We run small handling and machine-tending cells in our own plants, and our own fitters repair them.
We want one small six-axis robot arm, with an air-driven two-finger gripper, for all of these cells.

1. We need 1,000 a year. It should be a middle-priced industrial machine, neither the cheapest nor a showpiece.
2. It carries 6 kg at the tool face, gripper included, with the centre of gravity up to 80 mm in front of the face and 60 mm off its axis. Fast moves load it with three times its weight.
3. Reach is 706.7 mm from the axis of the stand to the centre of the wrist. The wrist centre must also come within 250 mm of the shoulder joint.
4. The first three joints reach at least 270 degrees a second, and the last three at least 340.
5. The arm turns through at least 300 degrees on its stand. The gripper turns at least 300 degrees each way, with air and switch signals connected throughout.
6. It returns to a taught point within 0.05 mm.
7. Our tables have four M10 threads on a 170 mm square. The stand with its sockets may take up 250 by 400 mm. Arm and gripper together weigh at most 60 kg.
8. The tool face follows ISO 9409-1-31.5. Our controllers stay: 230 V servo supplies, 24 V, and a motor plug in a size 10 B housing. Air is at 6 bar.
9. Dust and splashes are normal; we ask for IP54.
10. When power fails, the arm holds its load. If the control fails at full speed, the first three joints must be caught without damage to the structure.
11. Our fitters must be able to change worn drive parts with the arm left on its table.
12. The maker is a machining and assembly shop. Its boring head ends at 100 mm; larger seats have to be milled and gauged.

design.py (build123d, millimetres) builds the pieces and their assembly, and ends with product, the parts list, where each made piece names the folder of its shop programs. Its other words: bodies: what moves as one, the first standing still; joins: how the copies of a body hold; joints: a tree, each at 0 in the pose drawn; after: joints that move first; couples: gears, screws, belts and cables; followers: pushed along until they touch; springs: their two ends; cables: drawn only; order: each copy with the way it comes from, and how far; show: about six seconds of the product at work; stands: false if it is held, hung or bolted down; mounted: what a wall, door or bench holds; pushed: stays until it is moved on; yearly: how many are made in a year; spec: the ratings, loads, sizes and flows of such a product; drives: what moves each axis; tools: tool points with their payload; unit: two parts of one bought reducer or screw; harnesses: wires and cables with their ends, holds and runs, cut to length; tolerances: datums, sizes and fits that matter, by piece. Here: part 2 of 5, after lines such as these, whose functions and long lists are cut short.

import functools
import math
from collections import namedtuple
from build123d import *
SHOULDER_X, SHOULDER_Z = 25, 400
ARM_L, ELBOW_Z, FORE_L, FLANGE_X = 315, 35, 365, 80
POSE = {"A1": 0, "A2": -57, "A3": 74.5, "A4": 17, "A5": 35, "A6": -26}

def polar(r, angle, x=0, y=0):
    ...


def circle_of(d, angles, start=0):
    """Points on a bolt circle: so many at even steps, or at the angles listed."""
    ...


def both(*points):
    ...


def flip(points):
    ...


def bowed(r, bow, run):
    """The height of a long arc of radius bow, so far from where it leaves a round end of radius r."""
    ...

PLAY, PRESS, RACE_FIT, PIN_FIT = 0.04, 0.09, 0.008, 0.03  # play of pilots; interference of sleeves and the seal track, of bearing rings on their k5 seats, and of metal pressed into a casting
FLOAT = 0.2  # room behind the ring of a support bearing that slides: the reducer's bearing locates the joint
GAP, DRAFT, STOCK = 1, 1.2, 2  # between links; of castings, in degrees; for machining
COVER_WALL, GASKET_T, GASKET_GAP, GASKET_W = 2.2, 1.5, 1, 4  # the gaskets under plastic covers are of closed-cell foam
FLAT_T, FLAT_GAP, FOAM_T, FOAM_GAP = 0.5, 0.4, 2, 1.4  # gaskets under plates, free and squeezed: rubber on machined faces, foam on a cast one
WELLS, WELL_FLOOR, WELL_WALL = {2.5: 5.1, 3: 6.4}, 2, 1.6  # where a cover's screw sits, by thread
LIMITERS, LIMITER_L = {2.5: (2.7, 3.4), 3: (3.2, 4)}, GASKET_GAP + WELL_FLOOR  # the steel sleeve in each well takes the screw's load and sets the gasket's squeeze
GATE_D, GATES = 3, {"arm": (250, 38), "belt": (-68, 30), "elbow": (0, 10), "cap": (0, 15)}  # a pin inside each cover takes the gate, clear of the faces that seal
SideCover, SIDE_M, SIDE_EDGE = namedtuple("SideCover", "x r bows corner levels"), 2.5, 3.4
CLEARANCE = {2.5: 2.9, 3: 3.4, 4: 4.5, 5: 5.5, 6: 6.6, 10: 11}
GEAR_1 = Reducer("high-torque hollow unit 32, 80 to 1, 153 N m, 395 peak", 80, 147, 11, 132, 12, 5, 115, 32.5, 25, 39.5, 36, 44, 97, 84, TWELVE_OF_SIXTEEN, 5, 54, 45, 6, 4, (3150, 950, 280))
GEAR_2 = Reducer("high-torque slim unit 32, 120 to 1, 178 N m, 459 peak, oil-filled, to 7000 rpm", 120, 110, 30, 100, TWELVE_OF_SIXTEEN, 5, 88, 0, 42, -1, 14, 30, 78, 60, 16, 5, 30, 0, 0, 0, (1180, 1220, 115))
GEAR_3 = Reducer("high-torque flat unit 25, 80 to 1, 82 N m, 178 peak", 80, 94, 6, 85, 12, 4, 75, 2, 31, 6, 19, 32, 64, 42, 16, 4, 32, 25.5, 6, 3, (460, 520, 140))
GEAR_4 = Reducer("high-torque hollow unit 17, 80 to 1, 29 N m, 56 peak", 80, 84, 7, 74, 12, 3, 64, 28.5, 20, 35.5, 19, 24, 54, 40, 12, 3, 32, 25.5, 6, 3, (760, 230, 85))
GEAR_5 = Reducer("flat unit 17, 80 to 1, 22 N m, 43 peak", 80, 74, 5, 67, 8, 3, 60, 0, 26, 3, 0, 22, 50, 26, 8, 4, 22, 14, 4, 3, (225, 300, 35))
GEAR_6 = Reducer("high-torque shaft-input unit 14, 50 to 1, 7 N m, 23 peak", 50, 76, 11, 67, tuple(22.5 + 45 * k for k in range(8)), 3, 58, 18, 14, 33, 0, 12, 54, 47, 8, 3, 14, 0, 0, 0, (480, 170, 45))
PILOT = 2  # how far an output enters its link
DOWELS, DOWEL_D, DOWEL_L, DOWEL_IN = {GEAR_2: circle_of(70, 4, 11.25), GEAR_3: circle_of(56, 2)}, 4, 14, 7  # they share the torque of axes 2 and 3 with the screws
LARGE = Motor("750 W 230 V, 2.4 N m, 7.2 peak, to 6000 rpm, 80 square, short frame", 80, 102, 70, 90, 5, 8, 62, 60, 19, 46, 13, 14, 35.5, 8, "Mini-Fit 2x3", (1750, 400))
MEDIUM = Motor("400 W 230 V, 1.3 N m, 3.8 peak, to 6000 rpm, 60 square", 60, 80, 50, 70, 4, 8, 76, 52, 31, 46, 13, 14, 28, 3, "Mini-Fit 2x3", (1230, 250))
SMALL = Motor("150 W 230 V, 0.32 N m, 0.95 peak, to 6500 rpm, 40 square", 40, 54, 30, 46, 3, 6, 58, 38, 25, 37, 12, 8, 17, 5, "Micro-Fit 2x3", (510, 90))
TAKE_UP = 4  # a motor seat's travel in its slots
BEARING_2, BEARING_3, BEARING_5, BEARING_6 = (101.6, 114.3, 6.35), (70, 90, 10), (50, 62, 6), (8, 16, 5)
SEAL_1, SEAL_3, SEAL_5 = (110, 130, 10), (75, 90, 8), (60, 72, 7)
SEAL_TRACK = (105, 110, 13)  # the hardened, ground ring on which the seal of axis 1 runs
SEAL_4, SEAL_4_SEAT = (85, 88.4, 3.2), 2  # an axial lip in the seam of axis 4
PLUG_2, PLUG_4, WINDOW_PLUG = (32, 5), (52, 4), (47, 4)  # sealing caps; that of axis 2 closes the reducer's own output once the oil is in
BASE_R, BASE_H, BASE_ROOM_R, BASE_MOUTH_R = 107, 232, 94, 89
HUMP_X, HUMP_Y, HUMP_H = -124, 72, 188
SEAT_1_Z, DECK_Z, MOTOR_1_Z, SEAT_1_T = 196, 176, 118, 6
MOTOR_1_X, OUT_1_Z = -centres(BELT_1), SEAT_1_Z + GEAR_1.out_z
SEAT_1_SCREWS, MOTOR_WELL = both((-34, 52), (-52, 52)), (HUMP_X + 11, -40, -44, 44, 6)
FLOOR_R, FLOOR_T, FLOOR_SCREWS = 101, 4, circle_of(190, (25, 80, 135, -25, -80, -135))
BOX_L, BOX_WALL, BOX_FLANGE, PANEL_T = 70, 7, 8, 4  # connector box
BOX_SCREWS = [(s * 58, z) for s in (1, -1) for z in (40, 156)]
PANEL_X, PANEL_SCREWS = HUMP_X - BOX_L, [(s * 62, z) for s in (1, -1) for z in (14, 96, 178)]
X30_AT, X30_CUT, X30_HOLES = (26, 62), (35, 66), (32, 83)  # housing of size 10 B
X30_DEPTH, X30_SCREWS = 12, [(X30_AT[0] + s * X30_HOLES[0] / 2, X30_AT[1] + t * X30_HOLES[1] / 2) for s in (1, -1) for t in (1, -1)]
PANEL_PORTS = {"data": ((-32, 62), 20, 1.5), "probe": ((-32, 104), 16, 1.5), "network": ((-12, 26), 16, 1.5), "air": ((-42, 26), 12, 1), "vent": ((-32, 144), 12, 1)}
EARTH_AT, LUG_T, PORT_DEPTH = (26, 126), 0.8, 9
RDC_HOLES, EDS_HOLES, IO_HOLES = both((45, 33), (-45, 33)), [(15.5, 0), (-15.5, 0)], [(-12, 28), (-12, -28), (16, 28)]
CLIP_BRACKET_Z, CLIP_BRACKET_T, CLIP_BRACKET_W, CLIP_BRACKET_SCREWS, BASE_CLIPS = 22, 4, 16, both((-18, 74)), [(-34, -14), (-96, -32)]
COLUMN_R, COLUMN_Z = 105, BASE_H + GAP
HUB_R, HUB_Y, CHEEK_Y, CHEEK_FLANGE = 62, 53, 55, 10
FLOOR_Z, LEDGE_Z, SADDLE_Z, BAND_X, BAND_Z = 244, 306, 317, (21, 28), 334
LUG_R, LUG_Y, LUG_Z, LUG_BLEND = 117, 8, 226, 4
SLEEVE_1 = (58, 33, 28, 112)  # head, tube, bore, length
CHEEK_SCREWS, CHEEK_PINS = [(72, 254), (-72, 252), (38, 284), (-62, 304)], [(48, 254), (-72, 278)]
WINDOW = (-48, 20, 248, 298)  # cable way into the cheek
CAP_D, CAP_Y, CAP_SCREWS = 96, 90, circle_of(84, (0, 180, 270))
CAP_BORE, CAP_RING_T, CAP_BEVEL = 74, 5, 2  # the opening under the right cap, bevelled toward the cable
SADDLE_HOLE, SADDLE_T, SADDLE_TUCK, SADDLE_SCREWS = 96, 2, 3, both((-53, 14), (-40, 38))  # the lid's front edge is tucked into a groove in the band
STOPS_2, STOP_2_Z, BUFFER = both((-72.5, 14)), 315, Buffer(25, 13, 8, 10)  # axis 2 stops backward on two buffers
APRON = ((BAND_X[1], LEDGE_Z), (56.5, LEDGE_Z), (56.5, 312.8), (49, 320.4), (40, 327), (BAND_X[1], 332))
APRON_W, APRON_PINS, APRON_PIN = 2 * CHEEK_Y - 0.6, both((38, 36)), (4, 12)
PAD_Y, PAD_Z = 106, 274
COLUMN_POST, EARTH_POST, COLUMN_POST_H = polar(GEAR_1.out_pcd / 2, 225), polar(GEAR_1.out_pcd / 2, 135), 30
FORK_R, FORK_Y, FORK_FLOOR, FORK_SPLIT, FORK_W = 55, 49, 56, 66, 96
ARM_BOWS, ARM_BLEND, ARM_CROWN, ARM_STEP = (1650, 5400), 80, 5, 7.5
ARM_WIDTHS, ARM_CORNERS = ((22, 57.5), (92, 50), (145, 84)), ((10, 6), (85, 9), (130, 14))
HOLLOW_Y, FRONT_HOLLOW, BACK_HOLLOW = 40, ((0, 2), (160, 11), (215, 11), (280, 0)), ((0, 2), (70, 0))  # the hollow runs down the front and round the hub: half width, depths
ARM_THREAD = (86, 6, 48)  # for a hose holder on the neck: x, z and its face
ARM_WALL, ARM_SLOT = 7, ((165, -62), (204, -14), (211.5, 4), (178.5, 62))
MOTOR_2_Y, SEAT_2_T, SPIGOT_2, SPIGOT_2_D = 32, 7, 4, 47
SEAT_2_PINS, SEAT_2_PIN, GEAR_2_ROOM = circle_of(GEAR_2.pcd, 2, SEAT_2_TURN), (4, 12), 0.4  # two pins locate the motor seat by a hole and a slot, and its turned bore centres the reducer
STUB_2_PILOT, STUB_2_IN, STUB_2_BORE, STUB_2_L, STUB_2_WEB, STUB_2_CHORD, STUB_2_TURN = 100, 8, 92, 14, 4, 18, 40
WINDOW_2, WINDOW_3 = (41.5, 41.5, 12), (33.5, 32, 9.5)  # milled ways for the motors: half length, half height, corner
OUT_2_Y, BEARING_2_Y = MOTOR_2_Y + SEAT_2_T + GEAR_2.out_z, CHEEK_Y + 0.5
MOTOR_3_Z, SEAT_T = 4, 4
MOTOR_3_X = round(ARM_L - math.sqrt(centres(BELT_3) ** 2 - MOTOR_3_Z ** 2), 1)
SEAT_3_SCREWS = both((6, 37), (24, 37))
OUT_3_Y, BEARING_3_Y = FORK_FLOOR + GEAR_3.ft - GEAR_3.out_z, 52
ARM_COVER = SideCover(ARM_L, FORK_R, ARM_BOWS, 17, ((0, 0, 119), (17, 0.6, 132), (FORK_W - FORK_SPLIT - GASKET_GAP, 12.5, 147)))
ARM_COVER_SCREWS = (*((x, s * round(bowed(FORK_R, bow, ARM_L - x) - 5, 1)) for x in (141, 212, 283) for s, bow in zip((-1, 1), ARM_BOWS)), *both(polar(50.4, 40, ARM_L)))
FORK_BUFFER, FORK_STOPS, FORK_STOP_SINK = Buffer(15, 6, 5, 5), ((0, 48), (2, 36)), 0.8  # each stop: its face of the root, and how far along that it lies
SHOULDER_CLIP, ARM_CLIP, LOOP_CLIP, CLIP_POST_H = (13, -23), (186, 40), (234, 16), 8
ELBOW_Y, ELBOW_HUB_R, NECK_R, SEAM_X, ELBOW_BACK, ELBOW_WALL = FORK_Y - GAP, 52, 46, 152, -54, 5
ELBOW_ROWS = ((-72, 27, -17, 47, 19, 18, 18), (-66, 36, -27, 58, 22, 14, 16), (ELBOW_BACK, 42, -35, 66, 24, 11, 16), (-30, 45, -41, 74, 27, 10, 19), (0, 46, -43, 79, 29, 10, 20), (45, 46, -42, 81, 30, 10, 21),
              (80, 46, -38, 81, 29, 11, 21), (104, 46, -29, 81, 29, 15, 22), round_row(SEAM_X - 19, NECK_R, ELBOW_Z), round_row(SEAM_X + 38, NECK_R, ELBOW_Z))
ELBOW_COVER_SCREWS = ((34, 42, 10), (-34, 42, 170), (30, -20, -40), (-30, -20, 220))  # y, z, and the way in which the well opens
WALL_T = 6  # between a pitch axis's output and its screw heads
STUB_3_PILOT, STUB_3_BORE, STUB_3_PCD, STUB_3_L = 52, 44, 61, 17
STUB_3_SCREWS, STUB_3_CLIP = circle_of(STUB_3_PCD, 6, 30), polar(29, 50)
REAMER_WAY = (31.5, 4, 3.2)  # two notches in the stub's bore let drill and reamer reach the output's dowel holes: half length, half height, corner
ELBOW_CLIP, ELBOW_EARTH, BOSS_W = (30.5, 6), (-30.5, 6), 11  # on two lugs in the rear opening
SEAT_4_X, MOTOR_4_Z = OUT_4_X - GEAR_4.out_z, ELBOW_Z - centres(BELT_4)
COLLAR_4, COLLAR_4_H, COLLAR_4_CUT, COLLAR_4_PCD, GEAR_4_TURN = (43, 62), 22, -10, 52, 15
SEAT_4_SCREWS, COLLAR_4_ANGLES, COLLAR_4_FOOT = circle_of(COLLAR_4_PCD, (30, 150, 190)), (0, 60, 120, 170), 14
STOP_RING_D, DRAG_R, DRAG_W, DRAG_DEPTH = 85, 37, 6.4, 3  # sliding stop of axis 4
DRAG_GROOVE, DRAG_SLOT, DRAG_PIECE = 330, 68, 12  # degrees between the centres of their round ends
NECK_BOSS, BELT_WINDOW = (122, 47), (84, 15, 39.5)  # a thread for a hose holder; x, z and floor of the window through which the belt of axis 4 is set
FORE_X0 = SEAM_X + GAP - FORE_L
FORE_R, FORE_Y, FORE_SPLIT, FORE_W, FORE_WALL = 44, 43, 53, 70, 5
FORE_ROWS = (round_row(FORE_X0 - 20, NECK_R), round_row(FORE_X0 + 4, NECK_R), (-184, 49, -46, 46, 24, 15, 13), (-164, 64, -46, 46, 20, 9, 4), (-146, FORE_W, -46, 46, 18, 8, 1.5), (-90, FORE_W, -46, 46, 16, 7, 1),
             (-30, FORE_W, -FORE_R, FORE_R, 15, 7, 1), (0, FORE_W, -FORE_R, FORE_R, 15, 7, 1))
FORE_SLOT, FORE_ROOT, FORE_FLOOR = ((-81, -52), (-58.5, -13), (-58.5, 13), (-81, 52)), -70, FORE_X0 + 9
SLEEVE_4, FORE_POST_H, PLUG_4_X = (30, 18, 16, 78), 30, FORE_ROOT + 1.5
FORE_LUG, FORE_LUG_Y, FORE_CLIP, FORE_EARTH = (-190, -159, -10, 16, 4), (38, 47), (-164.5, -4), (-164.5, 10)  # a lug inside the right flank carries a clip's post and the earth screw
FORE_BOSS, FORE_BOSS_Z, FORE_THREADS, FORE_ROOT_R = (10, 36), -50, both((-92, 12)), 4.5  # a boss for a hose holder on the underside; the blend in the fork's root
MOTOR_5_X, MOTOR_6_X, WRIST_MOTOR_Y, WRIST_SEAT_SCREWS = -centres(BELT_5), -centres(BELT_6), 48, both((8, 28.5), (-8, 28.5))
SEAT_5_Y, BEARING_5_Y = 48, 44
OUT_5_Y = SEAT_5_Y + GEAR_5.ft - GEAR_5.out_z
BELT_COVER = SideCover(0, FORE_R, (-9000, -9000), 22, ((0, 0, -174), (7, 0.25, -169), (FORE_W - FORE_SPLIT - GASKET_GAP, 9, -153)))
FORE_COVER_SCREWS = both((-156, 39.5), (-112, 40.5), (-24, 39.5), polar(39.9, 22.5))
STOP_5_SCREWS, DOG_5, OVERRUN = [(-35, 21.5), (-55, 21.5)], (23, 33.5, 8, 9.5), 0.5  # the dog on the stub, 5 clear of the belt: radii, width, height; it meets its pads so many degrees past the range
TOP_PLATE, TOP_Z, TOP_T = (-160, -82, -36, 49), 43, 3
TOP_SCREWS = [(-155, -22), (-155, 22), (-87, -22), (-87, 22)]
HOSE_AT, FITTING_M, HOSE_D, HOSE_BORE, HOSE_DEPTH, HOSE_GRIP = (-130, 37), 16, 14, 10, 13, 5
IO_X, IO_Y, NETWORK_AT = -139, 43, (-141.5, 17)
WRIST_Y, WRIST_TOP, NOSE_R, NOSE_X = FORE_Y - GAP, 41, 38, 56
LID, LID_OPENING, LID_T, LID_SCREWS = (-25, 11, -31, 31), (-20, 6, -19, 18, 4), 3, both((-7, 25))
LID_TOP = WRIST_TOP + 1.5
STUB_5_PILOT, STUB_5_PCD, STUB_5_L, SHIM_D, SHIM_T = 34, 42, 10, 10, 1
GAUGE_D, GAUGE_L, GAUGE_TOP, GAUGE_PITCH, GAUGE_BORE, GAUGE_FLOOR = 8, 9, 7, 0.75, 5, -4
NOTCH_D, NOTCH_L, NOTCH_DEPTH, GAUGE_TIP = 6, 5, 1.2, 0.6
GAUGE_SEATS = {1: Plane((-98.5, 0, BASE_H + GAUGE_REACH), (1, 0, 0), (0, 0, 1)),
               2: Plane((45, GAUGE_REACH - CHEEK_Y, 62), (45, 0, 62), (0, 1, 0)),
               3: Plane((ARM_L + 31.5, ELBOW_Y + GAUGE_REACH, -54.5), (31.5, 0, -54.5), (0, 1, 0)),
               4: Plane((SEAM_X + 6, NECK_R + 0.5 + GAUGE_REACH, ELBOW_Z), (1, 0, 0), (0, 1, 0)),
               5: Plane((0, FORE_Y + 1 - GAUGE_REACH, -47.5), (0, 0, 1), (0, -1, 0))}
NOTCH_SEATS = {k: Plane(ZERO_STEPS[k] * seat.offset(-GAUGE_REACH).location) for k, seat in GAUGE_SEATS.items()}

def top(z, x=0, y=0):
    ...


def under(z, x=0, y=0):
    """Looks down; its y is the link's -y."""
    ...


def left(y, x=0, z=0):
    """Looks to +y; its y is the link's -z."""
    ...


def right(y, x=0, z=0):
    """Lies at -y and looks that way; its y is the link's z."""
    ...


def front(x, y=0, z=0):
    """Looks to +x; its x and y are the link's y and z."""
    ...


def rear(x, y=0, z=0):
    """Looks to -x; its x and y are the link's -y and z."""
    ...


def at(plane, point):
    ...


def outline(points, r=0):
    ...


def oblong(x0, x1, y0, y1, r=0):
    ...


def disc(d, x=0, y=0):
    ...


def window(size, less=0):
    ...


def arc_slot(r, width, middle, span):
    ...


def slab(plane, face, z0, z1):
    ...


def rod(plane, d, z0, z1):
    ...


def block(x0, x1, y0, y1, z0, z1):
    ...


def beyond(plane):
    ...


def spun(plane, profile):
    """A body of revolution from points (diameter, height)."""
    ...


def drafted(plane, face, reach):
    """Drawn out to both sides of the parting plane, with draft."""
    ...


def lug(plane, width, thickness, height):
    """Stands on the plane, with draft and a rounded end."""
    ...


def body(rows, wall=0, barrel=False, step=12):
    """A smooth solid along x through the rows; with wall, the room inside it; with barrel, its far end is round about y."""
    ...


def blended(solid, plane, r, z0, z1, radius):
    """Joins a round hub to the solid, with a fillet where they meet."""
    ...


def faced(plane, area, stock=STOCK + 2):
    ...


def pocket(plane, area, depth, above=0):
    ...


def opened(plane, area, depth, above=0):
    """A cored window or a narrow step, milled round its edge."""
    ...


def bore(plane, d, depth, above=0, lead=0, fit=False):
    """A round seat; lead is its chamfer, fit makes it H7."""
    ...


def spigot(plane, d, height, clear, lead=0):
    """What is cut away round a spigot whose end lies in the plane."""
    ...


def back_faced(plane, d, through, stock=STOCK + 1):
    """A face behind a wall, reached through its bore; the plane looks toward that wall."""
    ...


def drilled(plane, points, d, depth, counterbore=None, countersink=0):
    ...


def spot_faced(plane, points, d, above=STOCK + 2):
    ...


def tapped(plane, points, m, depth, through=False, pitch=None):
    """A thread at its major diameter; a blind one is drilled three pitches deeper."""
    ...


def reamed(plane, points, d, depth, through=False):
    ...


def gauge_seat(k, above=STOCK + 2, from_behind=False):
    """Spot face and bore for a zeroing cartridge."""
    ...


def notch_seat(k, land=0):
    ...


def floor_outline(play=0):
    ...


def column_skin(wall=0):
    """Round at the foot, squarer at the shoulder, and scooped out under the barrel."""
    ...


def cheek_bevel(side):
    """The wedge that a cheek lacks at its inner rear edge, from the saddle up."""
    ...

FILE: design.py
@functools.cache
def column_casting():
    axis = left(0, SHOULDER_X, SHOULDER_Z)
    with BuildSketch() as plan:
        add([disc(2 * COLUMN_R - 0.6), oblong(0, LUG_R + 1, -LUG_Y, LUG_Y)])
        fillet(plan.vertices().filter_by_position(Axis.X, 0, COLUMN_R), LUG_BLEND)
    with BuildPart() as outer:
        add(column_skin() & block(-150, 150, -CHEEK_Y - STOCK, 150, COLUMN_Z - STOCK, 500))
        add(rod(Plane.XY, SEAL_TRACK[0] + 2 * STOCK, OUT_1_Z - PILOT - STOCK, COLUMN_Z))
        side = outline([(88, COLUMN_Z + 1), (BASE_R + 2, COLUMN_Z + 1), (BASE_R + 2, LUG_Z), (LUG_R, LUG_Z), (LUG_R, 241), (103, 252), (88, 252)], 1.5)
        add(drafted(right(0), side, LUG_Y + LUG_BLEND) & slab(Plane.XY, plan.face(), LUG_Z - 1, 260))  # stop lug
        add(Solid.extrude_taper(left(PAD_Y - 10, 0, PAD_Z) * oblong(-25, 25, -12, 12, 11.5), (0, 10, 0), 6))  # pad for a bracket
    with BuildPart() as room:
        floor = FLOOR_Z + STOCK
        chamber = outline([(-96, floor), (80, floor), (62, 268), (49, LEDGE_Z - 10), (BAND_X[0] - 4, LEDGE_Z - 10), (BAND_X[0] - 4, SADDLE_Z - 11), (-72, SADDLE_Z - 11), (-96, 286)], 3)
        add(slab(right(0), chamber, -100, CHEEK_Y - 12) & rod(Plane.XY, 2 * COLUMN_R - 24, 240, 340))
        add(rod(GAUGE_SEATS[1], 27, -5, 80), mode=Mode.SUBTRACT)  # behind the flute for the zeroing probe
        add((column_skin(9) & block(-100, 100, CHEEK_Y + 9, 120, 285, 420)) - rod(axis, 2 * HUB_R + 6, 0, 120))
        add([rod(Plane.XY, SADDLE_HOLE, floor, LEDGE_Z - 10), rod(Plane.XY, SLEEVE_1[0] - 2 * STOCK, 205, floor + 1)])
        add(rod(Plane.XY, SADDLE_HOLE, 280, SADDLE_Z + 5) - beyond(front(BAND_X[0])))  # down to the output's screws
        add(slab(right(0), oblong(*WINDOW, 10), 20, CHEEK_Y + 10))
        tuck, lid = BAND_X[0] + SADDLE_TUCK, SADDLE_Z + FOAM_GAP + SADDLE_T
        saddle = outline([(125, LEDGE_Z), (125, 470), (-120, 470), (-120, SADDLE_Z), (tuck, SADDLE_Z), (tuck, lid), (tuck - 1.5, lid), (BAND_X[0], lid + 1),
                          (BAND_X[0], BAND_Z), (BAND_X[0] + 2, BAND_Z), APRON[-1], APRON[0]])
        add([slab(right(0), saddle, -CHEEK_Y, CHEEK_Y + 10), cheek_bevel(1)])
        flange = MOTOR_2_Y + SEAT_2_T + GEAR_2.ft + GEAR_2.m + 2
        add(spun(axis, [(0, 50), (GEAR_2.od + 3, 50), (GEAR_2.od + 3, flange), (GEAR_2.body + 4, flange), (GEAR_2.body + 4, OUT_2_Y - PILOT + 0.5), (SPIGOT_2_D - 4, OUT_2_Y - PILOT + 0.5),
                        (SPIGOT_2_D - 4, CAP_Y + STOCK), (CAP_D + 1.5, CAP_Y + STOCK), (CAP_D + 2.3, 110), (0, 110)]))
    return outer.part, room.part


def make_column():
    outer, room = column_casting()
    shoulder, front_screws = left(CAP_Y, SHOULDER_X, SHOULDER_Z), circle_of(GEAR_1.out_pcd, GEAR_1.out_n)[:3]
    with BuildPart() as column:
        add(outer - room)
        with BuildPart(mode=Mode.SUBTRACT):  # the face for the cheek
            faced(right(CHEEK_Y), oblong(-95, 95, COLUMN_Z - 4, BAND_Z + 2))
            tapped(right(CHEEK_Y), CHEEK_SCREWS, 5, 12, through=True)
            reamed(right(CHEEK_Y), CHEEK_PINS, 6, 9)
        with BuildPart(mode=Mode.SUBTRACT):  # from below
            faced(under(OUT_1_Z - PILOT), disc(SEAL_TRACK[0] + 6))
            spigot(under(OUT_1_Z - PILOT), SEAL_TRACK[0] + PRESS, COLUMN_Z - OUT_1_Z + PILOT, 2 * BASE_R + 1, lead=1)
            bore(under(OUT_1_Z - PILOT), GEAR_1.out_d, PILOT, lead=0.4, fit=True)
            bore(under(OUT_1_Z), SLEEVE_1[0], FLOOR_Z - OUT_1_Z + 3, fit=True)
            bore(under(OUT_1_Z), SLEEVE_1[0] + 5, 3)
            back_faced(under(FLOOR_Z), 95, SLEEVE_1[0])
            drilled(under(OUT_1_Z), circle_of(GEAR_1.out_pcd, GEAR_1.out_n), CLEARANCE[5], FLOOR_Z - OUT_1_Z)
            tapped(under(OUT_1_Z), flip([COLUMN_POST, EARTH_POST]), 4, FLOOR_Z - OUT_1_Z, through=True)
        with BuildPart(mode=Mode.SUBTRACT):  # the shoulder
            bore(shoulder, CAP_D + 1, 0, 16)
            bore(shoulder, SPIGOT_2_D, CAP_Y - OUT_2_Y + 3, lead=0.5, fit=True)
            back_faced(left(OUT_2_Y, SHOULDER_X, SHOULDER_Z), GEAR_2.out_d + 1, SPIGOT_2_D)
            drilled(shoulder, circle_of(GEAR_2.out_pcd, GEAR_2.out_n, POSE["A2"]), CLEARANCE[5], CAP_Y - OUT_2_Y)
            reamed(Plane(shoulder.location * Rot(0, 0, POSE["A2"])), DOWELS[GEAR_2], DOWEL_D, CAP_Y - OUT_2_Y, through=True)
            tapped(shoulder, flip(CAP_SCREWS), 3, 7)
            tapped(left(PAD_Y, 0, PAD_Z), [(12, 0), (-12, 0)], 5, 9)
        with BuildPart(mode=Mode.SUBTRACT):  # the saddle; the front screws of axis 1 go straight down through the three plugged holes in its ledge
            tapped(top(SADDLE_Z), SADDLE_SCREWS, 3, 7)
            tapped(top(LEDGE_Z), front_screws, 12, 13, through=True)
            reamed(top(LEDGE_Z), APRON_PINS, APRON_PIN[0], APRON_PIN[1] / 2)
            for x, y in STOPS_2:
                bore(top(STOP_2_Z, x, y), BUFFER.d + 1, 0, SADDLE_Z - STOP_2_Z + 1)
            tapped(top(STOP_2_Z), STOPS_2, 8, 14, through=True)
            gauge_seat(1, SADDLE_Z - FLOOR_Z)
    return column.part


@functools.cache
def cheek_casting():
    axis, inner = right(0, SHOULDER_X, SHOULDER_Z), CHEEK_Y + 9
    x, _, z = NOTCH_SEATS[2].origin
    with BuildSketch() as ear:  # carries the zeroing notch of axis 2
        SlotCenterPoint(((x + SHOULDER_X) / 2, (z + SHOULDER_Z) / 2), (x, z), 14)
    outer = (column_skin() + drafted(right(CHEEK_Y - STOCK), ear.face(), 13)) & block(-150, 150, -150, STOCK - CHEEK_Y, COLUMN_Z - STOCK, 500)
    with BuildPart() as room:
        add(column_skin(5.5) & block(-150, 150, -150, -inner, COLUMN_Z + 7, 500))
        add([rod(axis, CAP_D + 8, CAP_Y - CAP_RING_T, 120), *(rod(right(0, *p), 19, 50, 120) for p in CHEEK_SCREWS)], mode=Mode.SUBTRACT)
        add(spun(axis, [(0, 45), (BEARING_2[1] - 6, 45), (BEARING_2[1] - 6, inner + 2), (CAP_BORE - 2 * STOCK, inner + 2), (CAP_BORE - 2 * STOCK, CAP_Y + STOCK),
                        (CAP_D + 1.5, CAP_Y + STOCK), (CAP_D + 2.3, 110), (0, 110)]))
        add(slab(right(0), oblong(*WINDOW[:3], WINDOW[3] + 14, 10), 45, inner + 2))
        add(cheek_bevel(-1))
    return outer, room.part


def make_column_cheek():
    outer, room = cheek_casting()
    joint, shoulder = left(-CHEEK_Y), right(CAP_Y, SHOULDER_X, SHOULDER_Z)
    with BuildPart() as cheek:
        add(outer - room)
        with BuildPart(mode=Mode.SUBTRACT):
            faced(joint, oblong(-95, 95, -SHOULDER_Z - HUB_R - 3, 4 - COLUMN_Z))
            bore(left(-CHEEK_Y, SHOULDER_X, SHOULDER_Z), BEARING_2[1], BEARING_2_Y + BEARING_2[2] + FLOAT - CHEEK_Y, lead=0.4, fit=True)
            bore(left(CAP_RING_T - CAP_Y, SHOULDER_X, SHOULDER_Z), CAP_BORE, CAP_RING_T + STOCK + 1, lead=CAP_BEVEL)
            drilled(joint, flip(CHEEK_SCREWS), CLEARANCE[5], CHEEK_FLANGE)
            reamed(joint, flip(CHEEK_PINS), 6, 9, through=True)
            notch_seat(2)
            faced(under(COLUMN_Z), oblong(-95, 95, CHEEK_Y - 4, COLUMN_R + 2))
            bore(shoulder, CAP_D + 1, 0, 16)
            tapped(shoulder, CAP_SCREWS, 3, 5, through=True)
            for x, z in CHEEK_SCREWS:
                bore(right(CHEEK_Y + CHEEK_FLANGE, x, z), 10, 0, math.sqrt(COLUMN_R ** 2 - (abs(x) - 12) ** 2) - CHEEK_Y - CHEEK_FLANGE)
    return cheek.part


def slot_room(points, half, reach, grow=0):
    """The gap of a fork: its root as seen from the side, out to reach."""
    return slab(right(0), outline([*((x - grow, z) for x, z in points), (reach, points[-1][1]), (reach, points[0][1])], 5), -half, half)


def fork_stop(face, along):
    a, b = (Vector(x, 0, z) for x, z in ARM_SLOT[face:face + 2])
    run = (b - a).normalized()
    return Plane(a + run * along, (0, 1, 0), (run.Z, 0, -run.X)).offset(-FORK_STOP_SINK)


def eased(sizes, x):
    for (x0, a), (x1, b) in zip(sizes, sizes[1:]):
        if x < x1:
            return a + (b - a) * math.sin(math.pi / 2 * max(x - x0, 0) / (x1 - x0)) ** 2
    return sizes[-1][1]


def arm_edge(x, bow, wall):
    """How far the arm's front or back lies from its axis: the hub's circle, the blend, the long arc."""
    centre = Vector(ARM_L, FORK_R - bow)
    near, far = HUB_R + ARM_BLEND, bow + ARM_BLEND
    turn = math.atan2(centre.Y, centre.X) + math.acos((near ** 2 + centre.length ** 2 - far ** 2) / (2 * near * centre.length))
    blend = Vector(polar(near, math.degrees(turn)))
    if x < blend.X * (HUB_R - wall) / near:
        return math.sqrt((HUB_R - wall) ** 2 - x ** 2)
    if x < blend.X + (ARM_L - blend.X) * (ARM_BLEND + wall) / far:
        return blend.Y - math.sqrt((ARM_BLEND + wall) ** 2 - (x - blend.X) ** 2)
    return bowed(FORK_R - wall, bow - wall, ARM_L - x)


def arm_section(x, wall):
    """Two crowned flanks and four round corners, with the hollow in front and back."""
    widths = ARM_WIDTHS[1:] if wall else ARM_WIDTHS
    w = eased(widths, x) - wall * math.hypot(1, eased(widths, x + 0.5) - eased(widths, x - 0.5))
    corner = 8 if wall else eased(ARM_CORNERS, x)
    low, high = (arm_edge(x, bow, wall) for bow in ARM_BOWS)
    h, lean, flat, edges = (low + high) / 2, math.tan(math.radians(ARM_CROWN)), w - corner - 2, []
    foot = w - (h - corner) * lean / 2
    for s, depths in ((1, BACK_HOLLOW), (-1, FRONT_HOLLOW)):
        def spots(*points):
            return [Vector(x, s * y, (high - low) / 2 + s * z) for y, z in points]
        across = [(y, h - eased(depths, x) * max(1 - (y / min(flat, HOLLOW_Y)) ** 2, 0) ** 2) for y in (flat * (1 - k / 6) for k in range(13))]
        edges += [Edge.make_bezier(*spots((foot, corner - h), (2 * w - foot, 0), (foot, h - corner))), Edge.make_bezier(*spots((foot, h - corner), (foot - corner * lean, h), (flat, h))),
                  Edge.make_spline(spots(*across), [Vector(0, -s * flat / 6, 0)] * 2, parameters=list(range(13)), scale=False),
                  Edge.make_bezier(*spots((-flat, h), (corner * lean - foot, h), (-foot, h - corner)))]
    return Wire(edges)


def arm_skin(wall=0):
    """Round about y at both ends; with wall, the room between the hub and the fork's bores."""
    sections = [arm_section(k * ARM_STEP, wall) for k in range(round(ARM_L / ARM_STEP) + 1)]
    if wall:
        return Solid.make_loft(sections[4:-2])
    ends = [Solid.revolve(Face(sections[k]).split(Plane.XY), 180, Axis((x, 0, 0), (0, s, 0))) for k, x, s in ((0, 0, -1), (-1, ARM_L, 1))]
    return Solid.make_loft(sections).fuse(*ends, tol=1e-4)


@functools.cache
def arm_casting():
    elbow = left(0, ARM_L)
    with BuildPart() as outer:
        add(arm_skin() & block(-100, 400, -FORK_SPLIT - STOCK, FORK_SPLIT + STOCK, -100, 100))
        (x2, y2, z2), (x3, y3, z3) = GAUGE_SEATS[2].origin, GAUGE_SEATS[3].origin
        add([lug(top(20, x2, y2 - 5), 17, 13, z2 - 12.5), lug(under(-25, x3, y3 - 4.5), 16.5, 12.5, -z3 - 17.5)])  # for the zeroing cartridges
    with BuildPart() as room:
        floor = FORK_FLOOR + STOCK
        add(arm_skin(ARM_WALL) & block(0, ARM_L, -FORK_SPLIT - 6, FORK_SPLIT + 6, -100, 100))
        with BuildPart(mode=Mode.SUBTRACT):
            add([slot_room(ARM_SLOT, floor, 400, 11), rod(left(0), 2 * HUB_R, MOTOR_2_Y - 14, 70)])
            add([block(156, 200, *sorted((s * 44, s * floor)), *sorted((MOTOR_3_Z + t * 32, t * 70))) for s in (1, -1) for t in (1, -1)])  # ledges
            add([rod(right(0, x, z), 10, *sorted((s * 52, s * 80))) for x, z in ARM_COVER_SCREWS[:6] for s in (1, -1)])
            add([rod(elbow, 104, -80, 0), rod(right(0, *LOOP_CLIP), BOSS_W, 52, 80), rod(left(ARM_THREAD[2], *ARM_THREAD[:2]), BOSS_W + 2, -14, 0)])
        add(spun(left(0), [(0, -72), (93, -72), (93, -48), (108, -41), (108, MOTOR_2_Y - 13), (0, MOTOR_2_Y - 13)]))
        add(slab(left(0), window(WINDOW_2, STOCK), 0, MOTOR_2_Y + 5))
        add(rod(left(0), GEAR_2.od - 2 * STOCK, MOTOR_2_Y + STOCK, 65))
        add([slab(left(0, MOTOR_3_X, MOTOR_3_Z), window(WINDOW_3, less), y0, y1) for less, y0, y1 in ((0, -24, 44), (STOCK, 44, FORK_SPLIT + 6))])
        add(slot_room(ARM_SLOT, FORK_Y + 1, 380) - [rod(side(0, ARM_L), 2 * ELBOW_HUB_R, FORK_Y - 1.5, 60) for side in (left, right)])
        add([spun(elbow, [(0, 0), (GEAR_3.body - 4, 0), (GEAR_3.body - 4, floor), (GEAR_3.od - 2, floor), (GEAR_3.od - 2, 72), (0, 72)]), rod(elbow, BEARING_3[1] - 10, -72, 0)])
    return outer.part, room.part


def make_upper_arm():
    outer, room = arm_casting()
    side, screws, holder = oblong(108, 372, -57, 57), ARM_COVER_SCREWS, left(ARM_THREAD[2], *ARM_THREAD[:2])
    with BuildPart() as arm:
        add(outer - room)
        with BuildPart(mode=Mode.SUBTRACT):  # the gear side
            faced(left(FORK_SPLIT), side)
            faced(left(HUB_Y), disc(2 * HUB_R + 12))
            bore(left(HUB_Y), GEAR_2.od + GEAR_2_ROOM, HUB_Y - MOTOR_2_Y, lead=0.8)
            opened(left(MOTOR_2_Y), window(WINDOW_2), 15)
            tapped(left(MOTOR_2_Y), circle_of(GEAR_2.pcd, GEAR_2.n), GEAR_2.m, 9.5)
            reamed(left(MOTOR_2_Y), SEAT_2_PINS, SEAT_2_PIN[0], SEAT_2_PIN[1] / 2)
            spot_faced(holder, [(0, 0)], 12)
            tapped(holder, [(0, 0)], 5, 8)
            bore(left(FORK_SPLIT, ARM_L), GEAR_3.od + 1, FORK_SPLIT - FORK_FLOOR)
            bore(left(FORK_FLOOR, ARM_L), GEAR_3.body, 10, lead=0.5, fit=True)
            back_faced(left(FORK_Y, ARM_L), 2 * ELBOW_HUB_R + 2, GEAR_3.body)
            tapped(left(FORK_FLOOR, ARM_L), circle_of(GEAR_3.pcd, GEAR_3.n), GEAR_3.m, FORK_FLOOR - FORK_Y, through=True)
            pocket(left(FORK_SPLIT, MOTOR_3_X, MOTOR_3_Z), seat_3_outline(TAKE_UP / 2 + 0.3), FORK_SPLIT - FORK_FLOOR)
            opened(left(FORK_FLOOR, MOTOR_3_X, MOTOR_3_Z), window(WINDOW_3), 13, FORK_SPLIT - FORK_FLOOR)
            tapped(left(FORK_FLOOR, MOTOR_3_X, MOTOR_3_Z), SEAT_3_SCREWS, 4, 8.5)
            tapped(left(FORK_SPLIT), flip(screws), SIDE_M, 8)
        with BuildPart(mode=Mode.SUBTRACT):  # the cable side
            faced(right(FORK_SPLIT), side)
            faced(right(HUB_Y), disc(2 * HUB_R + 12))
            bore(right(HUB_Y), STUB_2_PILOT, STUB_2_IN + 2, lead=0.5, fit=True)
            bore(right(FORK_SPLIT, ARM_L), BEARING_3[1], FORK_SPLIT - BEARING_3_Y + FLOAT, lead=0.5, fit=True)
            bore(right(BEARING_3_Y, ARM_L), BEARING_3[1] - 6, 6)
            back_faced(right(FORK_Y, ARM_L), 2 * ELBOW_HUB_R + 2, BEARING_3[1] - 6)
            tapped(right(FORK_SPLIT), screws, SIDE_M, 8)
            tapped(right(FORK_FLOOR + STOCK), [ARM_CLIP], 4, 9)
            tapped(right(FORK_SPLIT), [LOOP_CLIP], 4, 9.2)
        with BuildPart(mode=Mode.SUBTRACT):
            gauge_seat(2, from_behind=True)
            gauge_seat(3)
            for stop in FORK_STOPS:
                spot_faced(fork_stop(*stop), [(0, 0)], FORK_BUFFER.d + 1)
                tapped(fork_stop(*stop), [(0, 0)], FORK_BUFFER.m, 9, through=True)
    return arm.part

@functools.cache
def elbow_casting():
    neck, hatch = front(0, 0, ELBOW_Z), right(BELT_WINDOW[2], *BELT_WINDOW[:2])
    with BuildPart() as outer:
        add(blended(body(ELBOW_ROWS, step=9), left(0), ELBOW_HUB_R, -70, 70, 6) & block(ELBOW_BACK - STOCK, SEAM_X + STOCK, -ELBOW_Y - STOCK, ELBOW_Y + STOCK, -100, 100))
        add([rod(left(NECK_BOSS[1], NECK_BOSS[0], ELBOW_Z), 14, -8, 1.5), spun(NOTCH_SEATS[3], [(0, -6), (15, -6), (14, 1.5), (0, 1.5)])])
        x, y, z = GAUGE_SEATS[4].origin  # the lug for the zeroing cartridge reaches over the seam
        add(Solid.extrude_taper(left(NECK_R - 3, x, z) * oblong(-22, 6.8, -8, 8, 6), (0, y + 4.5 - NECK_R, 0), DRAFT) - block(SEAM_X + STOCK, 200, 0, y + 0.5 - GAUGE_L, -100, 100))
    with BuildPart() as room:
        add(body(ELBOW_ROWS, ELBOW_WALL, step=9) & block(ELBOW_BACK - 6, SEAT_4_X - GEAR_4.depth + 2, -60, 60, -60, 100))
        with BuildPart(mode=Mode.SUBTRACT):
            inner = OUT_3_Y - WALL_T - STOCK
            add([spun(left(0), [(0, inner), (72, inner), (100, inner + 12), (100, 60), (0, 60)]), rod(right(0), 72, ELBOW_Y - 12, 60)])
            add([rod(at(rear(ELBOW_BACK), p[:2]), 10.5, -13, 10) for p in ELBOW_COVER_SCREWS])
            add([slab(at(rear(ELBOW_BACK), p), oblong(-BOSS_W / 2, 15, -BOSS_W / 2, BOSS_W / 2, 5).rotate(Axis.Z, a), -13, 10) for p, a in ((ELBOW_CLIP, 0), (ELBOW_EARTH, 180))])
            add([rod(hatch, WINDOW_PLUG[0] + 8, -2.5, 10), rod(NOTCH_SEATS[3], 14, -10.5, 0)])
        add(spun(neck, [(0, 100), (GEAR_4.body - 4, 100), (GEAR_4.body - 4, SEAT_4_X + STOCK), (STOP_RING_D - 4, SEAT_4_X + STOCK), (STOP_RING_D - 4, SEAM_X + 10), (0, SEAM_X + 10)]))
        add(rod(hatch, WINDOW_PLUG[0] - 2 * STOCK, -6, 18))
        add(spun(left(0), [(0, -58), (STUB_3_PILOT - 4, -58), (STUB_3_PILOT - 4, 0), (26, 0), (26, OUT_3_Y + 3), (GEAR_3.body - 2, OUT_3_Y + 3), (GEAR_3.body - 2, 42), (SEAL_3[1] - 4, 42), (SEAL_3[1] - 4, 58), (0, 58)]))
    return outer.part, room.part


def output_seat(side, gear, seal, out_y):
    """Where a pitch axis's reducer enters the link that it turns: seal seat, pilot and screw holes."""
    bore(left(side), seal[1], seal[2] + 0.5, lead=0.5, fit=True)
    bore(left(side - seal[2] - 0.5), gear.body + 2, side - seal[2] - 0.5 - out_y - PILOT)
    bore(left(out_y + PILOT), gear.out_d, PILOT, lead=0.4, fit=True)
    drilled(left(out_y), circle_of(gear.out_pcd, gear.out_n), CLEARANCE[gear.out_m], WALL_T + STOCK)


def make_elbow_housing():
    outer, room = elbow_casting()
    with BuildPart() as housing:
        add(outer - room)
        with BuildPart(mode=Mode.SUBTRACT):  # axis 3
            faced(left(ELBOW_Y), disc(2 * ELBOW_HUB_R + 6))
            output_seat(ELBOW_Y, GEAR_3, SEAL_3, OUT_3_Y)
            reamed(left(OUT_3_Y), DOWELS[GEAR_3], DOWEL_D, WALL_T + STOCK, through=True)
            bore(left(NECK_BOSS[1], NECK_BOSS[0], ELBOW_Z), 16, 0, STOCK)
            tapped(left(NECK_BOSS[1], NECK_BOSS[0], ELBOW_Z), [(0, 0)], 5, 8)
            notch_seat(3, 16)
            gauge_seat(4)
            faced(right(ELBOW_Y), disc(2 * ELBOW_HUB_R + 6))
            bore(right(ELBOW_Y), STUB_3_PILOT, 22, lead=0.5, fit=True)
            opened(right(ELBOW_Y), window(REAMER_WAY), 14)
            bore(right(WALL_T - OUT_3_Y), STUB_3_PILOT - 1, 0, STOCK + 1)
            tapped(right(ELBOW_Y), STUB_3_SCREWS, 4, 8.2)
            bore(right(ELBOW_Y, *BELT_WINDOW[:2]), WINDOW_PLUG[0], ELBOW_Y - BELT_WINDOW[2], fit=True)
        with BuildPart(mode=Mode.SUBTRACT):  # axis 4, and the rear
            bore(front(SEAM_X, 0, ELBOW_Z), 2 * NECK_R + 5, 0, STOCK + 1)
            bore(front(SEAM_X, 0, ELBOW_Z), SEAL_4[1], SEAL_4_SEAT, lead=0.7)
            bore(front(SEAM_X - SEAL_4_SEAT, 0, ELBOW_Z), STOP_RING_D, SEAM_X - SEAL_4_SEAT - SEAT_4_X, lead=0.4)
            bore(front(SEAT_4_X, 0, ELBOW_Z), GEAR_4.body, GEAR_4.depth - 1, lead=0.5, fit=True)
            tapped(front(SEAT_4_X, 0, ELBOW_Z), circle_of(GEAR_4.pcd, GEAR_4.n, GEAR_4_TURN), GEAR_4.m, 7)
            faced(rear(ELBOW_BACK), oblong(-45, 45, -38, 69))
            tapped(rear(ELBOW_BACK), [p[:2] for p in ELBOW_COVER_SCREWS], 3, 8)
            tapped(rear(ELBOW_BACK), [ELBOW_CLIP, ELBOW_EARTH], 4, 9.2)
    return housing.part


def top_openings():
    return [oblong(TOP_PLATE[0] + 10, TOP_PLATE[1] - 10, -30, 28, 5), oblong(-11, 11, -20, 9.5, 8).translate(HOSE_AT)]


@functools.cache
def forearm_casting():
    ledge = WRIST_MOTOR_Y + STOCK
    with BuildPart() as outer:
        add(body(FORE_ROWS, barrel=True, step=9) & block(FORE_X0 - STOCK, 100, -FORE_SPLIT - STOCK, FORE_SPLIT + STOCK, -100, 100))
        with BuildSketch(under(-43, FORE_THREADS[0][0])):
            SlotOverall(FORE_BOSS[1] + 2, FORE_BOSS[0] + 2, rotation=90)
        extrude(amount=-43 - FORE_BOSS_Z, taper=8)
    with BuildPart() as room:
        add(body(FORE_ROWS, FORE_WALL, step=9) & block(FORE_FLOOR + STOCK, FORE_ROOT, -58, 58, -60, 60))
        with BuildPart(mode=Mode.SUBTRACT):
            add(slot_room(FORE_SLOT, 70, 60, 6))
            add([block(x - 15, x + 15, *sorted((s * (ledge - 11), s * ledge)), *sorted((t * 23, t * 60))) for x, s in ((MOTOR_5_X, 1), (MOTOR_6_X, -1)) for t in (1, -1)])
            add([block(IO_X + x - 4.5, IO_X + x + 4.5, IO_Y - 10, IO_Y + STOCK, *sorted((-z * 0.83, -z * 2))) for x, z in IO_HOLES])
            add([rod(right(0, x, z), 9, *sorted((s * 41, s * 70))) for x, z in FORE_COVER_SCREWS[:4] for s in (1, -1)])
            add(slab(right(0), oblong(*FORE_LUG), FORE_LUG_Y[0] - STOCK, FORE_LUG_Y[1] + STOCK))
        add(slab(Plane.XY, oblong(TOP_PLATE[0] - 3, TOP_PLATE[1] + 3, TOP_PLATE[2] - 3, TOP_PLATE[3] + 16, 6), TOP_Z - 6, 65), mode=Mode.SUBTRACT)  # frame under the top plate
        add([slab(Plane.XY, opening, 30, 54) for opening in top_openings()])
        add([rod(front(0), SLEEVE_4[0] - 4, FORE_X0 - 10, -190), rod(front(0), PLUG_4[0] - 4, -80, -40)])
        gap = slot_room(FORE_SLOT, FORE_Y + 1, 52)
        add(gap.fillet(FORE_ROOT_R, [e for f in gap.faces().filter_by(Axis.Y) for e in f.edges()]) - [rod(side(0), 2 * FORE_R - 4, FORE_Y - 1.5, 60) for side in (left, right)])
        add(rod(left(0), 55, -60, 60))
    return outer.part, room.part


def make_forearm():
    outer, room = forearm_casting()
    side, screws = oblong(-186, 46, -48, 48), FORE_COVER_SCREWS
    with BuildPart() as forearm:
        add(outer - room)
        with BuildPart(mode=Mode.SUBTRACT):  # both sides
            for plane, x in ((left, MOTOR_5_X), (right, MOTOR_6_X)):
                faced(plane(FORE_SPLIT), side)
                pocket(plane(WRIST_MOTOR_Y + STOCK, x), oblong(-19, 19, -35.5, 35.5, 4.2), STOCK, FORE_SPLIT - WRIST_MOTOR_Y - STOCK)
                tapped(plane(WRIST_MOTOR_Y, x), WRIST_SEAT_SCREWS, 4, 9, through=True)
                tapped(plane(FORE_SPLIT), screws, SIDE_M, 5.8)
            bore(left(FORE_SPLIT), GEAR_5.od + 0.6, FORE_SPLIT - SEAT_5_Y)
            bore(left(SEAT_5_Y), GEAR_5.body, 8, lead=0.4, fit=True)
            back_faced(left(FORE_Y), 2 * FORE_R - 2, GEAR_5.body)
            tapped(left(SEAT_5_Y), circle_of(GEAR_5.pcd, GEAR_5.n), GEAR_5.m, SEAT_5_Y - FORE_Y, through=True)
            spot_faced(left(IO_Y, IO_X), IO_HOLES, 7.5, STOCK + 1)
            tapped(left(IO_Y, IO_X), IO_HOLES, 3, 7)
            spot_faced(left(-FORE_LUG_Y[0]), flip([FORE_CLIP]), 9)
            spot_faced(right(FORE_LUG_Y[1]), [FORE_EARTH], 10)
            tapped(right(FORE_LUG_Y[1] + STOCK), [FORE_CLIP, FORE_EARTH], 4, FORE_LUG_Y[1] - FORE_LUG_Y[0] + 2 * STOCK, through=True)
            reamed(left(FORE_SPLIT, *tuple(NOTCH_SEATS[5].origin)[::2]), [(0, 0)], NOTCH_D, FORE_SPLIT - FORE_Y, through=True)
            notch_seat(4)
            bore(right(FORE_SPLIT), BEARING_5[1], FORE_SPLIT - BEARING_5_Y + FLOAT, lead=0.5, fit=True)
            bore(right(BEARING_5_Y), BEARING_5[1] - 3.5, 4)
            back_faced(right(FORE_Y), 2 * FORE_R - 2, BEARING_5[1] - 3.5)
            tapped(right(FORE_SPLIT), both(*STOP_5_SCREWS), 6, FORE_SPLIT - FORE_Y, through=True)
        with BuildPart(mode=Mode.SUBTRACT):  # axis 4, and the way for its driver
            faced(rear(FORE_X0), disc(2 * NECK_R + 4))
            bore(rear(FORE_X0), GEAR_4.out_d, PILOT, lead=0.4, fit=True)
            bore(rear(FORE_X0 + PILOT), SLEEVE_4[0], 10, fit=True)
            bore(rear(FORE_X0 + PILOT), SLEEVE_4[0] + 3.5, 2)
            pocket(rear(FORE_X0), arc_slot(DRAG_R, DRAG_W, 90, DRAG_SLOT), DRAG_DEPTH)
            back_faced(rear(FORE_FLOOR), 47.5, SLEEVE_4[0])
            drilled(rear(FORE_X0 + PILOT), circle_of(GEAR_4.out_pcd, GEAR_4.out_n), CLEARANCE[3], FORE_FLOOR - FORE_X0 - PILOT)
            bore(front(FORE_SLOT[1][0]), PLUG_4[0], FORE_SLOT[1][0] - PLUG_4_X, 1, fit=True)
        with BuildPart(mode=Mode.SUBTRACT):  # top and underside
            tapped(under(FORE_BOSS_Z), FORE_THREADS, 4, 5.5)
            pocket(top(TOP_Z + TOP_T), top_outline(0.3), TOP_T + FLAT_GAP, 1)
            tapped(top(TOP_Z - FLAT_GAP), TOP_SCREWS, 3, 6, through=True)
    return forearm.part


@functools.cache
def wrist_casting():
    with BuildPart() as outer:
        with BuildSketch(mode=Mode.PRIVATE) as view:
            add(outline([(-42.6, 0), (-41.5, -WRIST_TOP), (FORE_R - 1, -WRIST_TOP), (FORE_R, 0), (FORE_R - 1, WRIST_TOP), (-41.5, WRIST_TOP)]))
            fillet([v for v in view.vertices() if v.X < -40 and v.Y > 40], 16)
            fillet([v for v in view.vertices() if abs(v.X) > 40 and abs(v.Y) > 40], 31)
            fillet([v for v in view.vertices() if abs(v.Y) < 1], 100)
        add(blended(slab(right(0), view.face(), -60, 60), front(0), NOSE_R, 0, 70, 8) & block(-60, NOSE_X + STOCK, -WRIST_Y - STOCK, WRIST_Y + STOCK, -60, 60))
        x, y, z = GAUGE_SEATS[5].origin
        add(lug(under(5 - WRIST_TOP, x, y + 5.5), 15, 14, 12 - z - WRIST_TOP))  # for the zeroing cartridge
    with BuildPart() as room:
        add(slab(right(0), oblong(-33, 34, -31, 32, 22), WALL_T + STOCK - OUT_5_Y, WRIST_Y - 11))
        add(slab(Plane.XY, oblong(*LID_OPENING), 0, 50))
        add(spun(front(0), [(0, 0), (34, 0), (34, 38), (GEAR_6.body - 4, 38), (GEAR_6.body - 4, 66), (0, 66)]))
        add(rod(right(0), STUB_5_PILOT - 4, 0, 52))
        add(spun(left(0), [(0, 0), (12, 0), (12, OUT_5_Y + 3), (GEAR_5.body - 2, OUT_5_Y + 3), (GEAR_5.body - 2, 37), (SEAL_5[1] - 4, 37), (SEAL_5[1] - 4, 52), (0, 52)]))
    return outer.part, room.part


def make_wrist_body():
    outer, room = wrist_casting()
    with BuildPart() as wrist:
        add(outer - room)
        with BuildPart(mode=Mode.SUBTRACT):
            for plane in (left, right):
                faced(plane(WRIST_Y), oblong(-44, 46, -43, 56 if plane is left else 43))
            output_seat(WRIST_Y, GEAR_5, SEAL_5, OUT_5_Y)
            bore(right(WRIST_Y), STUB_5_PILOT, 12, lead=0.5, fit=True)
            bore(right(WALL_T - OUT_5_Y), STUB_5_PILOT - 0.4, 0, STOCK + 1)
            tapped(right(WRIST_Y), circle_of(STUB_5_PCD, 6, 30), 3, 7)
            faced(front(NOSE_X), disc(2 * NOSE_R + 2))
            bore(front(NOSE_X), GEAR_6.body, GEAR_6.depth + 1, lead=0.5, fit=True)
            tapped(front(NOSE_X), circle_of(GEAR_6.pcd, GEAR_6.n), GEAR_6.m, 7)
            pocket(top(LID_TOP), lid_outline(0.3), LID_T + FLAT_GAP)
            for x, y in LID_SCREWS:
                tapped(top(LID_TOP - LID_T - FLAT_GAP), [(x, y)], 3, 7.5, through=y < 0)
            gauge_seat(5, from_behind=True)
    return wrist.part


# ================================================================ moulded covers, those of elbow and shoulder cut from the links' skins
def well(plane, screw, d, z0):
    """A screw's well, or the wall round it, with draft: a round hole, or open to the cover's edge if the screw names a way."""
    seat, rims = at(plane, screw[:2]), [(d / 2 + (0.025 if screw[2:] else 0.01) * (z - WELL_FLOOR), z) for z in (z0, 40)]
    if not screw[2:]:
        return spun(seat, [(0, z0), *((2 * h, z) for h, z in rims), (0, 40)])
    return Solid.make_loft([seat.offset(z) * oblong(-h, 24, -h, h, h - 0.4).rotate(Axis.Z, screw[2]).outer_wire() for h, z in rims], ruled=True)


def cover_outline(form, inset, x0):
    """A side cover's outline: round nose, two long arcs, and a straight rear end with round corners."""
    r, corner, edges = form.r - inset, form.corner - inset / 2, []
    for s, bow in zip((-1, 1), form.bows):
        nose, start = Vector(form.x, s * r), Vector(x0 + corner, s * bowed(r, bow, form.x - x0 - corner))
        middle = Vector((nose.X + start.X) / 2, nose.Y)
        knee = start + (start - middle) * (corner / (middle.X - start.X))
        edges += [Edge.make_bezier(nose, middle, start), Edge.make_bezier(start, knee, knee - Vector(0, s * corner))]
    return Wire([*edges, Edge.make_line(edges[1] @ 1, edges[3] @ 1), Edge.make_three_point_arc((form.x, -r), (form.x + r, 0), (form.x, r))])


def chamfered(form, wall=0):
    """A side cover's body: drafted wall, chamfer and flat face; with wall, the room under it."""
    rim, knee, face = form.levels

    def inside(a, b, z):
        slopes = [(v - u) / (b[0] - a[0]) for u, v in zip(a[1:], b[1:])]
        return (z, *(u + slope * (z - a[0]) + wall * math.hypot(1, slope) for u, slope in zip(a[1:], slopes)))
    levels = (inside(rim, knee, -1), inside(rim, knee, knee[0] - 0.45 * wall), inside(knee, face, face[0] - wall))
    solid = Solid.make_loft([top(z) * cover_outline(form, inset, x0) for z, inset, x0 in levels], ruled=True)
    return solid.fillet(SIDE_EDGE - wall, [e for e in solid.edges() if e.center().Z > 0 and abs((e @ 0).Z - (e @ 1).Z) < 0.01])


@functools.cache
def cover_forms(name):
    """A cover's outer body with its wells, the room under it, the plane of its rim, its screws, and the bore for their limiters."""
    if name in ("arm", "belt"):
        form, split, screws = (ARM_COVER, FORK_SPLIT, ARM_COVER_SCREWS) if name == "arm" else (BELT_COVER, FORE_SPLIT, FORE_COVER_SCREWS)
        plane, m = right(split + GASKET_GAP), SIDE_M
        skin, inside = (plane * chamfered(form, wall) for wall in (0, COVER_WALL))
    elif name == "elbow":
        plane, screws, m = rear(ELBOW_BACK - GASKET_GAP), ELBOW_COVER_SCREWS, 3
        skin, inside = body(ELBOW_ROWS, step=9), body(ELBOW_ROWS, COVER_WALL, step=9) & beyond(front(ELBOW_ROWS[0][0] + COVER_WALL))
    else:
        plane, screws, m = right(CAP_Y + GASKET_GAP, SHOULDER_X, SHOULDER_Z), [(x, y, math.degrees(math.atan2(y, x))) for x, y in CAP_SCREWS], 3
        skin, inside = ((column_skin(w) & spun(plane, [(0, -4), (CAP_D - 2 * w, -4), (CAP_D - 2 * w - 1, 16), (0, 16)])).solid() for w in (0, COVER_WALL))
        inside = inside.fillet(COVER_WALL / 2, [e for e in inside.faces().filter_by(GeomType.CONE).edges() if e.geom_type == GeomType.BSPLINE])
    outer = (skin & beyond(plane)) - [well(plane, s, WELLS[m], WELL_FLOOR) for s in screws]
    room = (inside & beyond(plane.offset(-0.5))) - [well(plane, s, WELLS[m] + 2 * WELL_WALL, -2) for s in screws]
    room -= spun(at(plane, GATES[name]), [(0, -2), (GATE_D, -2), (GATE_D, 0), (GATE_D + 1, 40), (0, 40)])
    return outer, room, plane, [s[:2] for s in screws], LIMITERS[m][1]


@functools.cache
def cover(name):
    outer, room, plane, screws, hole = cover_forms(name)
    with BuildPart() as shell:
        add(outer - room)
        with BuildPart(mode=Mode.SUBTRACT):
            drilled(plane.offset(WELL_FLOOR), screws, hole, WELL_FLOOR)
    return shell.part


def other_hand(piece):
    with BuildPart() as twin:
        add(piece)
        mirror(about=Plane.XZ, mode=Mode.REPLACE)
    return twin.part


def make_right_arm_cover():
    return cover("arm")


def make_left_arm_cover():
    return other_hand(cover("arm"))


def make_belt_cover():
    return cover("belt")


def make_elbow_cover():
    return cover("elbow")


def make_right_shoulder_cap():
    return cover("cap")


def make_left_shoulder_cap():
    return other_hand(cover("cap"))


def gasket(skin, inside, plane, screws):
    """A flat ring under a cover's rim, which passes inside each screw."""
    edge, hole = (plane.to_local_coords((solid & beyond(plane)).faces().filter_by(plane).sort_by_distance(plane.origin)[0]) for solid in (skin, inside))
    notch = LIMITERS[3][1] / 2 + 0.2
    with BuildPart() as ring:
        with BuildSketch():
            add(edge)
            with BuildSketch(mode=Mode.SUBTRACT):
                add(hole)
                add([oblong(-5, 12, -5, 5, 4.5).rotate(Axis.Z, way).translate((x, y)) for x, y, way in screws], mode=Mode.SUBTRACT)
            add([oblong(-notch, 20, -notch, notch, notch - 0.2).rotate(Axis.Z, way).translate((x, y)) for x, y, way in screws], mode=Mode.SUBTRACT)
        extrude(amount=GASKET_T, dir=(0, 0, 1))
    return ring.part


def side_gasket(form, screws):
    edge, opening = (Face(cover_outline(form, inset, form.levels[0][2] + inset)) for inset in (0, GASKET_W))
    return flat_gasket(edge, [opening], {3: screws}, GASKET_T, land=4.2)


def make_arm_gasket():
    return side_gasket(ARM_COVER, ARM_COVER_SCREWS)


def make_belt_gasket():
    return side_gasket(BELT_COVER, FORE_COVER_SCREWS)


def make_elbow_gasket():
    return gasket(body(ELBOW_ROWS, step=9), body(ELBOW_ROWS, GASKET_W, step=9), rear(ELBOW_BACK - GASKET_GAP), ELBOW_COVER_SCREWS)


def flat_gasket(edge, openings, screws, thickness=FLAT_T, land=0):
    """Under a plate; screws are places by thread, and land is how far the gasket reaches round each."""
    with BuildPart() as ring:
        with BuildSketch():
            add(edge)
            with BuildSketch(mode=Mode.SUBTRACT):
                add(openings)
                if land:
                    add([disc(2 * land, *p) for places in screws.values() for p in places], mode=Mode.SUBTRACT)
            add([disc(CLEARANCE[m], *p) for m, places in screws.items() for p in places], mode=Mode.SUBTRACT)
        extrude(amount=thickness, dir=(0, 0, 1))
    return ring.part


def make_floor_gasket():
    return flat_gasket(floor_outline(), [disc(2 * BASE_MOUTH_R), oblong(*MOTOR_WELL)], {4: FLOOR_SCREWS})


def make_box_gasket():
    return flat_gasket(panel_outline(), [panel_outline(BOX_WALL - 0.5)], {4: PANEL_SCREWS, 5: BOX_SCREWS}, land=7)


def make_cap_gasket():
    return flat_gasket(disc(CAP_D), [disc(CAP_BORE)], {LIMITERS[3][1]: CAP_SCREWS}, GASKET_T)


def make_saddle_gasket():
    return flat_gasket(saddle_outline(), [disc(SADDLE_HOLE) & oblong(-60, BAND_X[0] - 2, -60, 60)], {3: SADDLE_SCREWS}, FOAM_T)


def make_interface_gasket():
    return flat_gasket(top_outline(), top_openings(), {3: TOP_SCREWS})


def make_wrist_gasket():
    return flat_gasket(lid_outline(), [oblong(*LID_OPENING)], {3: LID_SCREWS})


# ================================================================ plates
def make_floor_plate():
    with BuildPart() as plate:
        extrude(floor_outline(), FLOOR_T, (0, 0, 1))
        with BuildPart(mode=Mode.SUBTRACT):
            drilled(under(0), FLOOR_SCREWS, CLEARANCE[4], FLOOR_T, countersink=9)
    return plate.part


def make_clip_bracket():
    (foot, reach), (x, _), (tip, y), half = CLIP_BRACKET_SCREWS[0], *BASE_CLIPS, CLIP_BRACKET_W / 2
    with BuildPart() as bracket:
        with BuildSketch():
            add([oblong(x - half, x + half, half - reach, reach - half), oblong(tip - half, x, y - half, y + half)])
            add([oblong(foot - half - 4, foot + half, *sorted((s * (reach - 3 * half), s * (reach + half)))) for s in (1, -1)])
            fillet(vertices(), 5)
            with Locations(*CLIP_BRACKET_SCREWS):
                Circle(CLEARANCE[6] / 2, mode=Mode.SUBTRACT)
        extrude(amount=CLIP_BRACKET_T)
        with BuildPart(mode=Mode.SUBTRACT):
            tapped(top(CLIP_BRACKET_T), BASE_CLIPS, 4, CLIP_BRACKET_T, through=True)
    return bracket.part


def panel_outline(inset=0):
    return oblong(1.5 - HUMP_Y + inset, HUMP_Y - 1.5 - inset, 5.5 + inset, HUMP_H - 1.5 - inset, 8.5 - inset)


def make_connector_plate():
    with BuildPart() as plate:
        with BuildSketch():
            add(panel_outline())
            with Locations(X30_AT):
                RectangleRounded(*X30_CUT, 3, mode=Mode.SUBTRACT)
        extrude(amount=PANEL_T)
        with BuildPart(mode=Mode.SUBTRACT):
            drilled(top(PANEL_T), PANEL_SCREWS, CLEARANCE[4], PANEL_T)
            tapped(top(PANEL_T), [*X30_SCREWS, EARTH_AT], 4, PANEL_T, through=True)
            for place, m, pitch in PANEL_PORTS.values():
                tapped(top(PANEL_T), [place], m, PANEL_T, through=True, pitch=pitch)
    return plate.part


def motor_seat(edge, motor, thickness, slots, m, along=0):
    """A plate that carries a motor, with slots to tension the belt."""
    with BuildPart() as seat:
        with BuildSketch():
            add(edge)
            Circle(motor.pilot / 2 + 0.2, mode=Mode.SUBTRACT)
            with Locations(*slots):
                SlotCenterToCenter(TAKE_UP, CLEARANCE[m], rotation=along, mode=Mode.SUBTRACT)
        extrude(amount=thickness)
        with BuildPart(mode=Mode.SUBTRACT):
            tapped(top(thickness), circle_of(motor.pcd, 4, 45), motor.m, thickness, through=True)
    return seat.part


def make_a1_motor_seat():
    half = [(42, 60), (3, 60), (3, 42), (-42, 42)]
    return motor_seat(outline(half + flip(half)[::-1], 6), LARGE, SEAT_1_T, [(x - MOTOR_1_X, y) for x, y in SEAT_1_SCREWS], 6)


def seat_3_outline(play=0):
    half = [(31 + play, 42 + play), (-1 - play, 42 + play), (-7 - play, 30 + play), (-30 - play, 30 + play)]
    return outline(half + flip(half)[::-1], 5 + play)


def make_a3_motor_seat():
    return motor_seat(seat_3_outline(), MEDIUM, SEAT_T, SEAT_3_SCREWS, 4)


def make_a4_motor_seat():
    rise = ELBOW_Z - MOTOR_4_Z
    edge = outline([(20, -20), (20, 43), (27.5, 47), (27.5, 59.5), (-27.5, 59.5), (-27.5, 44), (-31, 40.5), (-31, 28), (-20, 19), (-20, -20)], 5) - disc(SLEEVE_4[1] + 8, 0, rise)
    return motor_seat(edge, SMALL, SEAT_T, [(x, y + rise) for x, y in SEAT_4_SCREWS], 4, along=90)
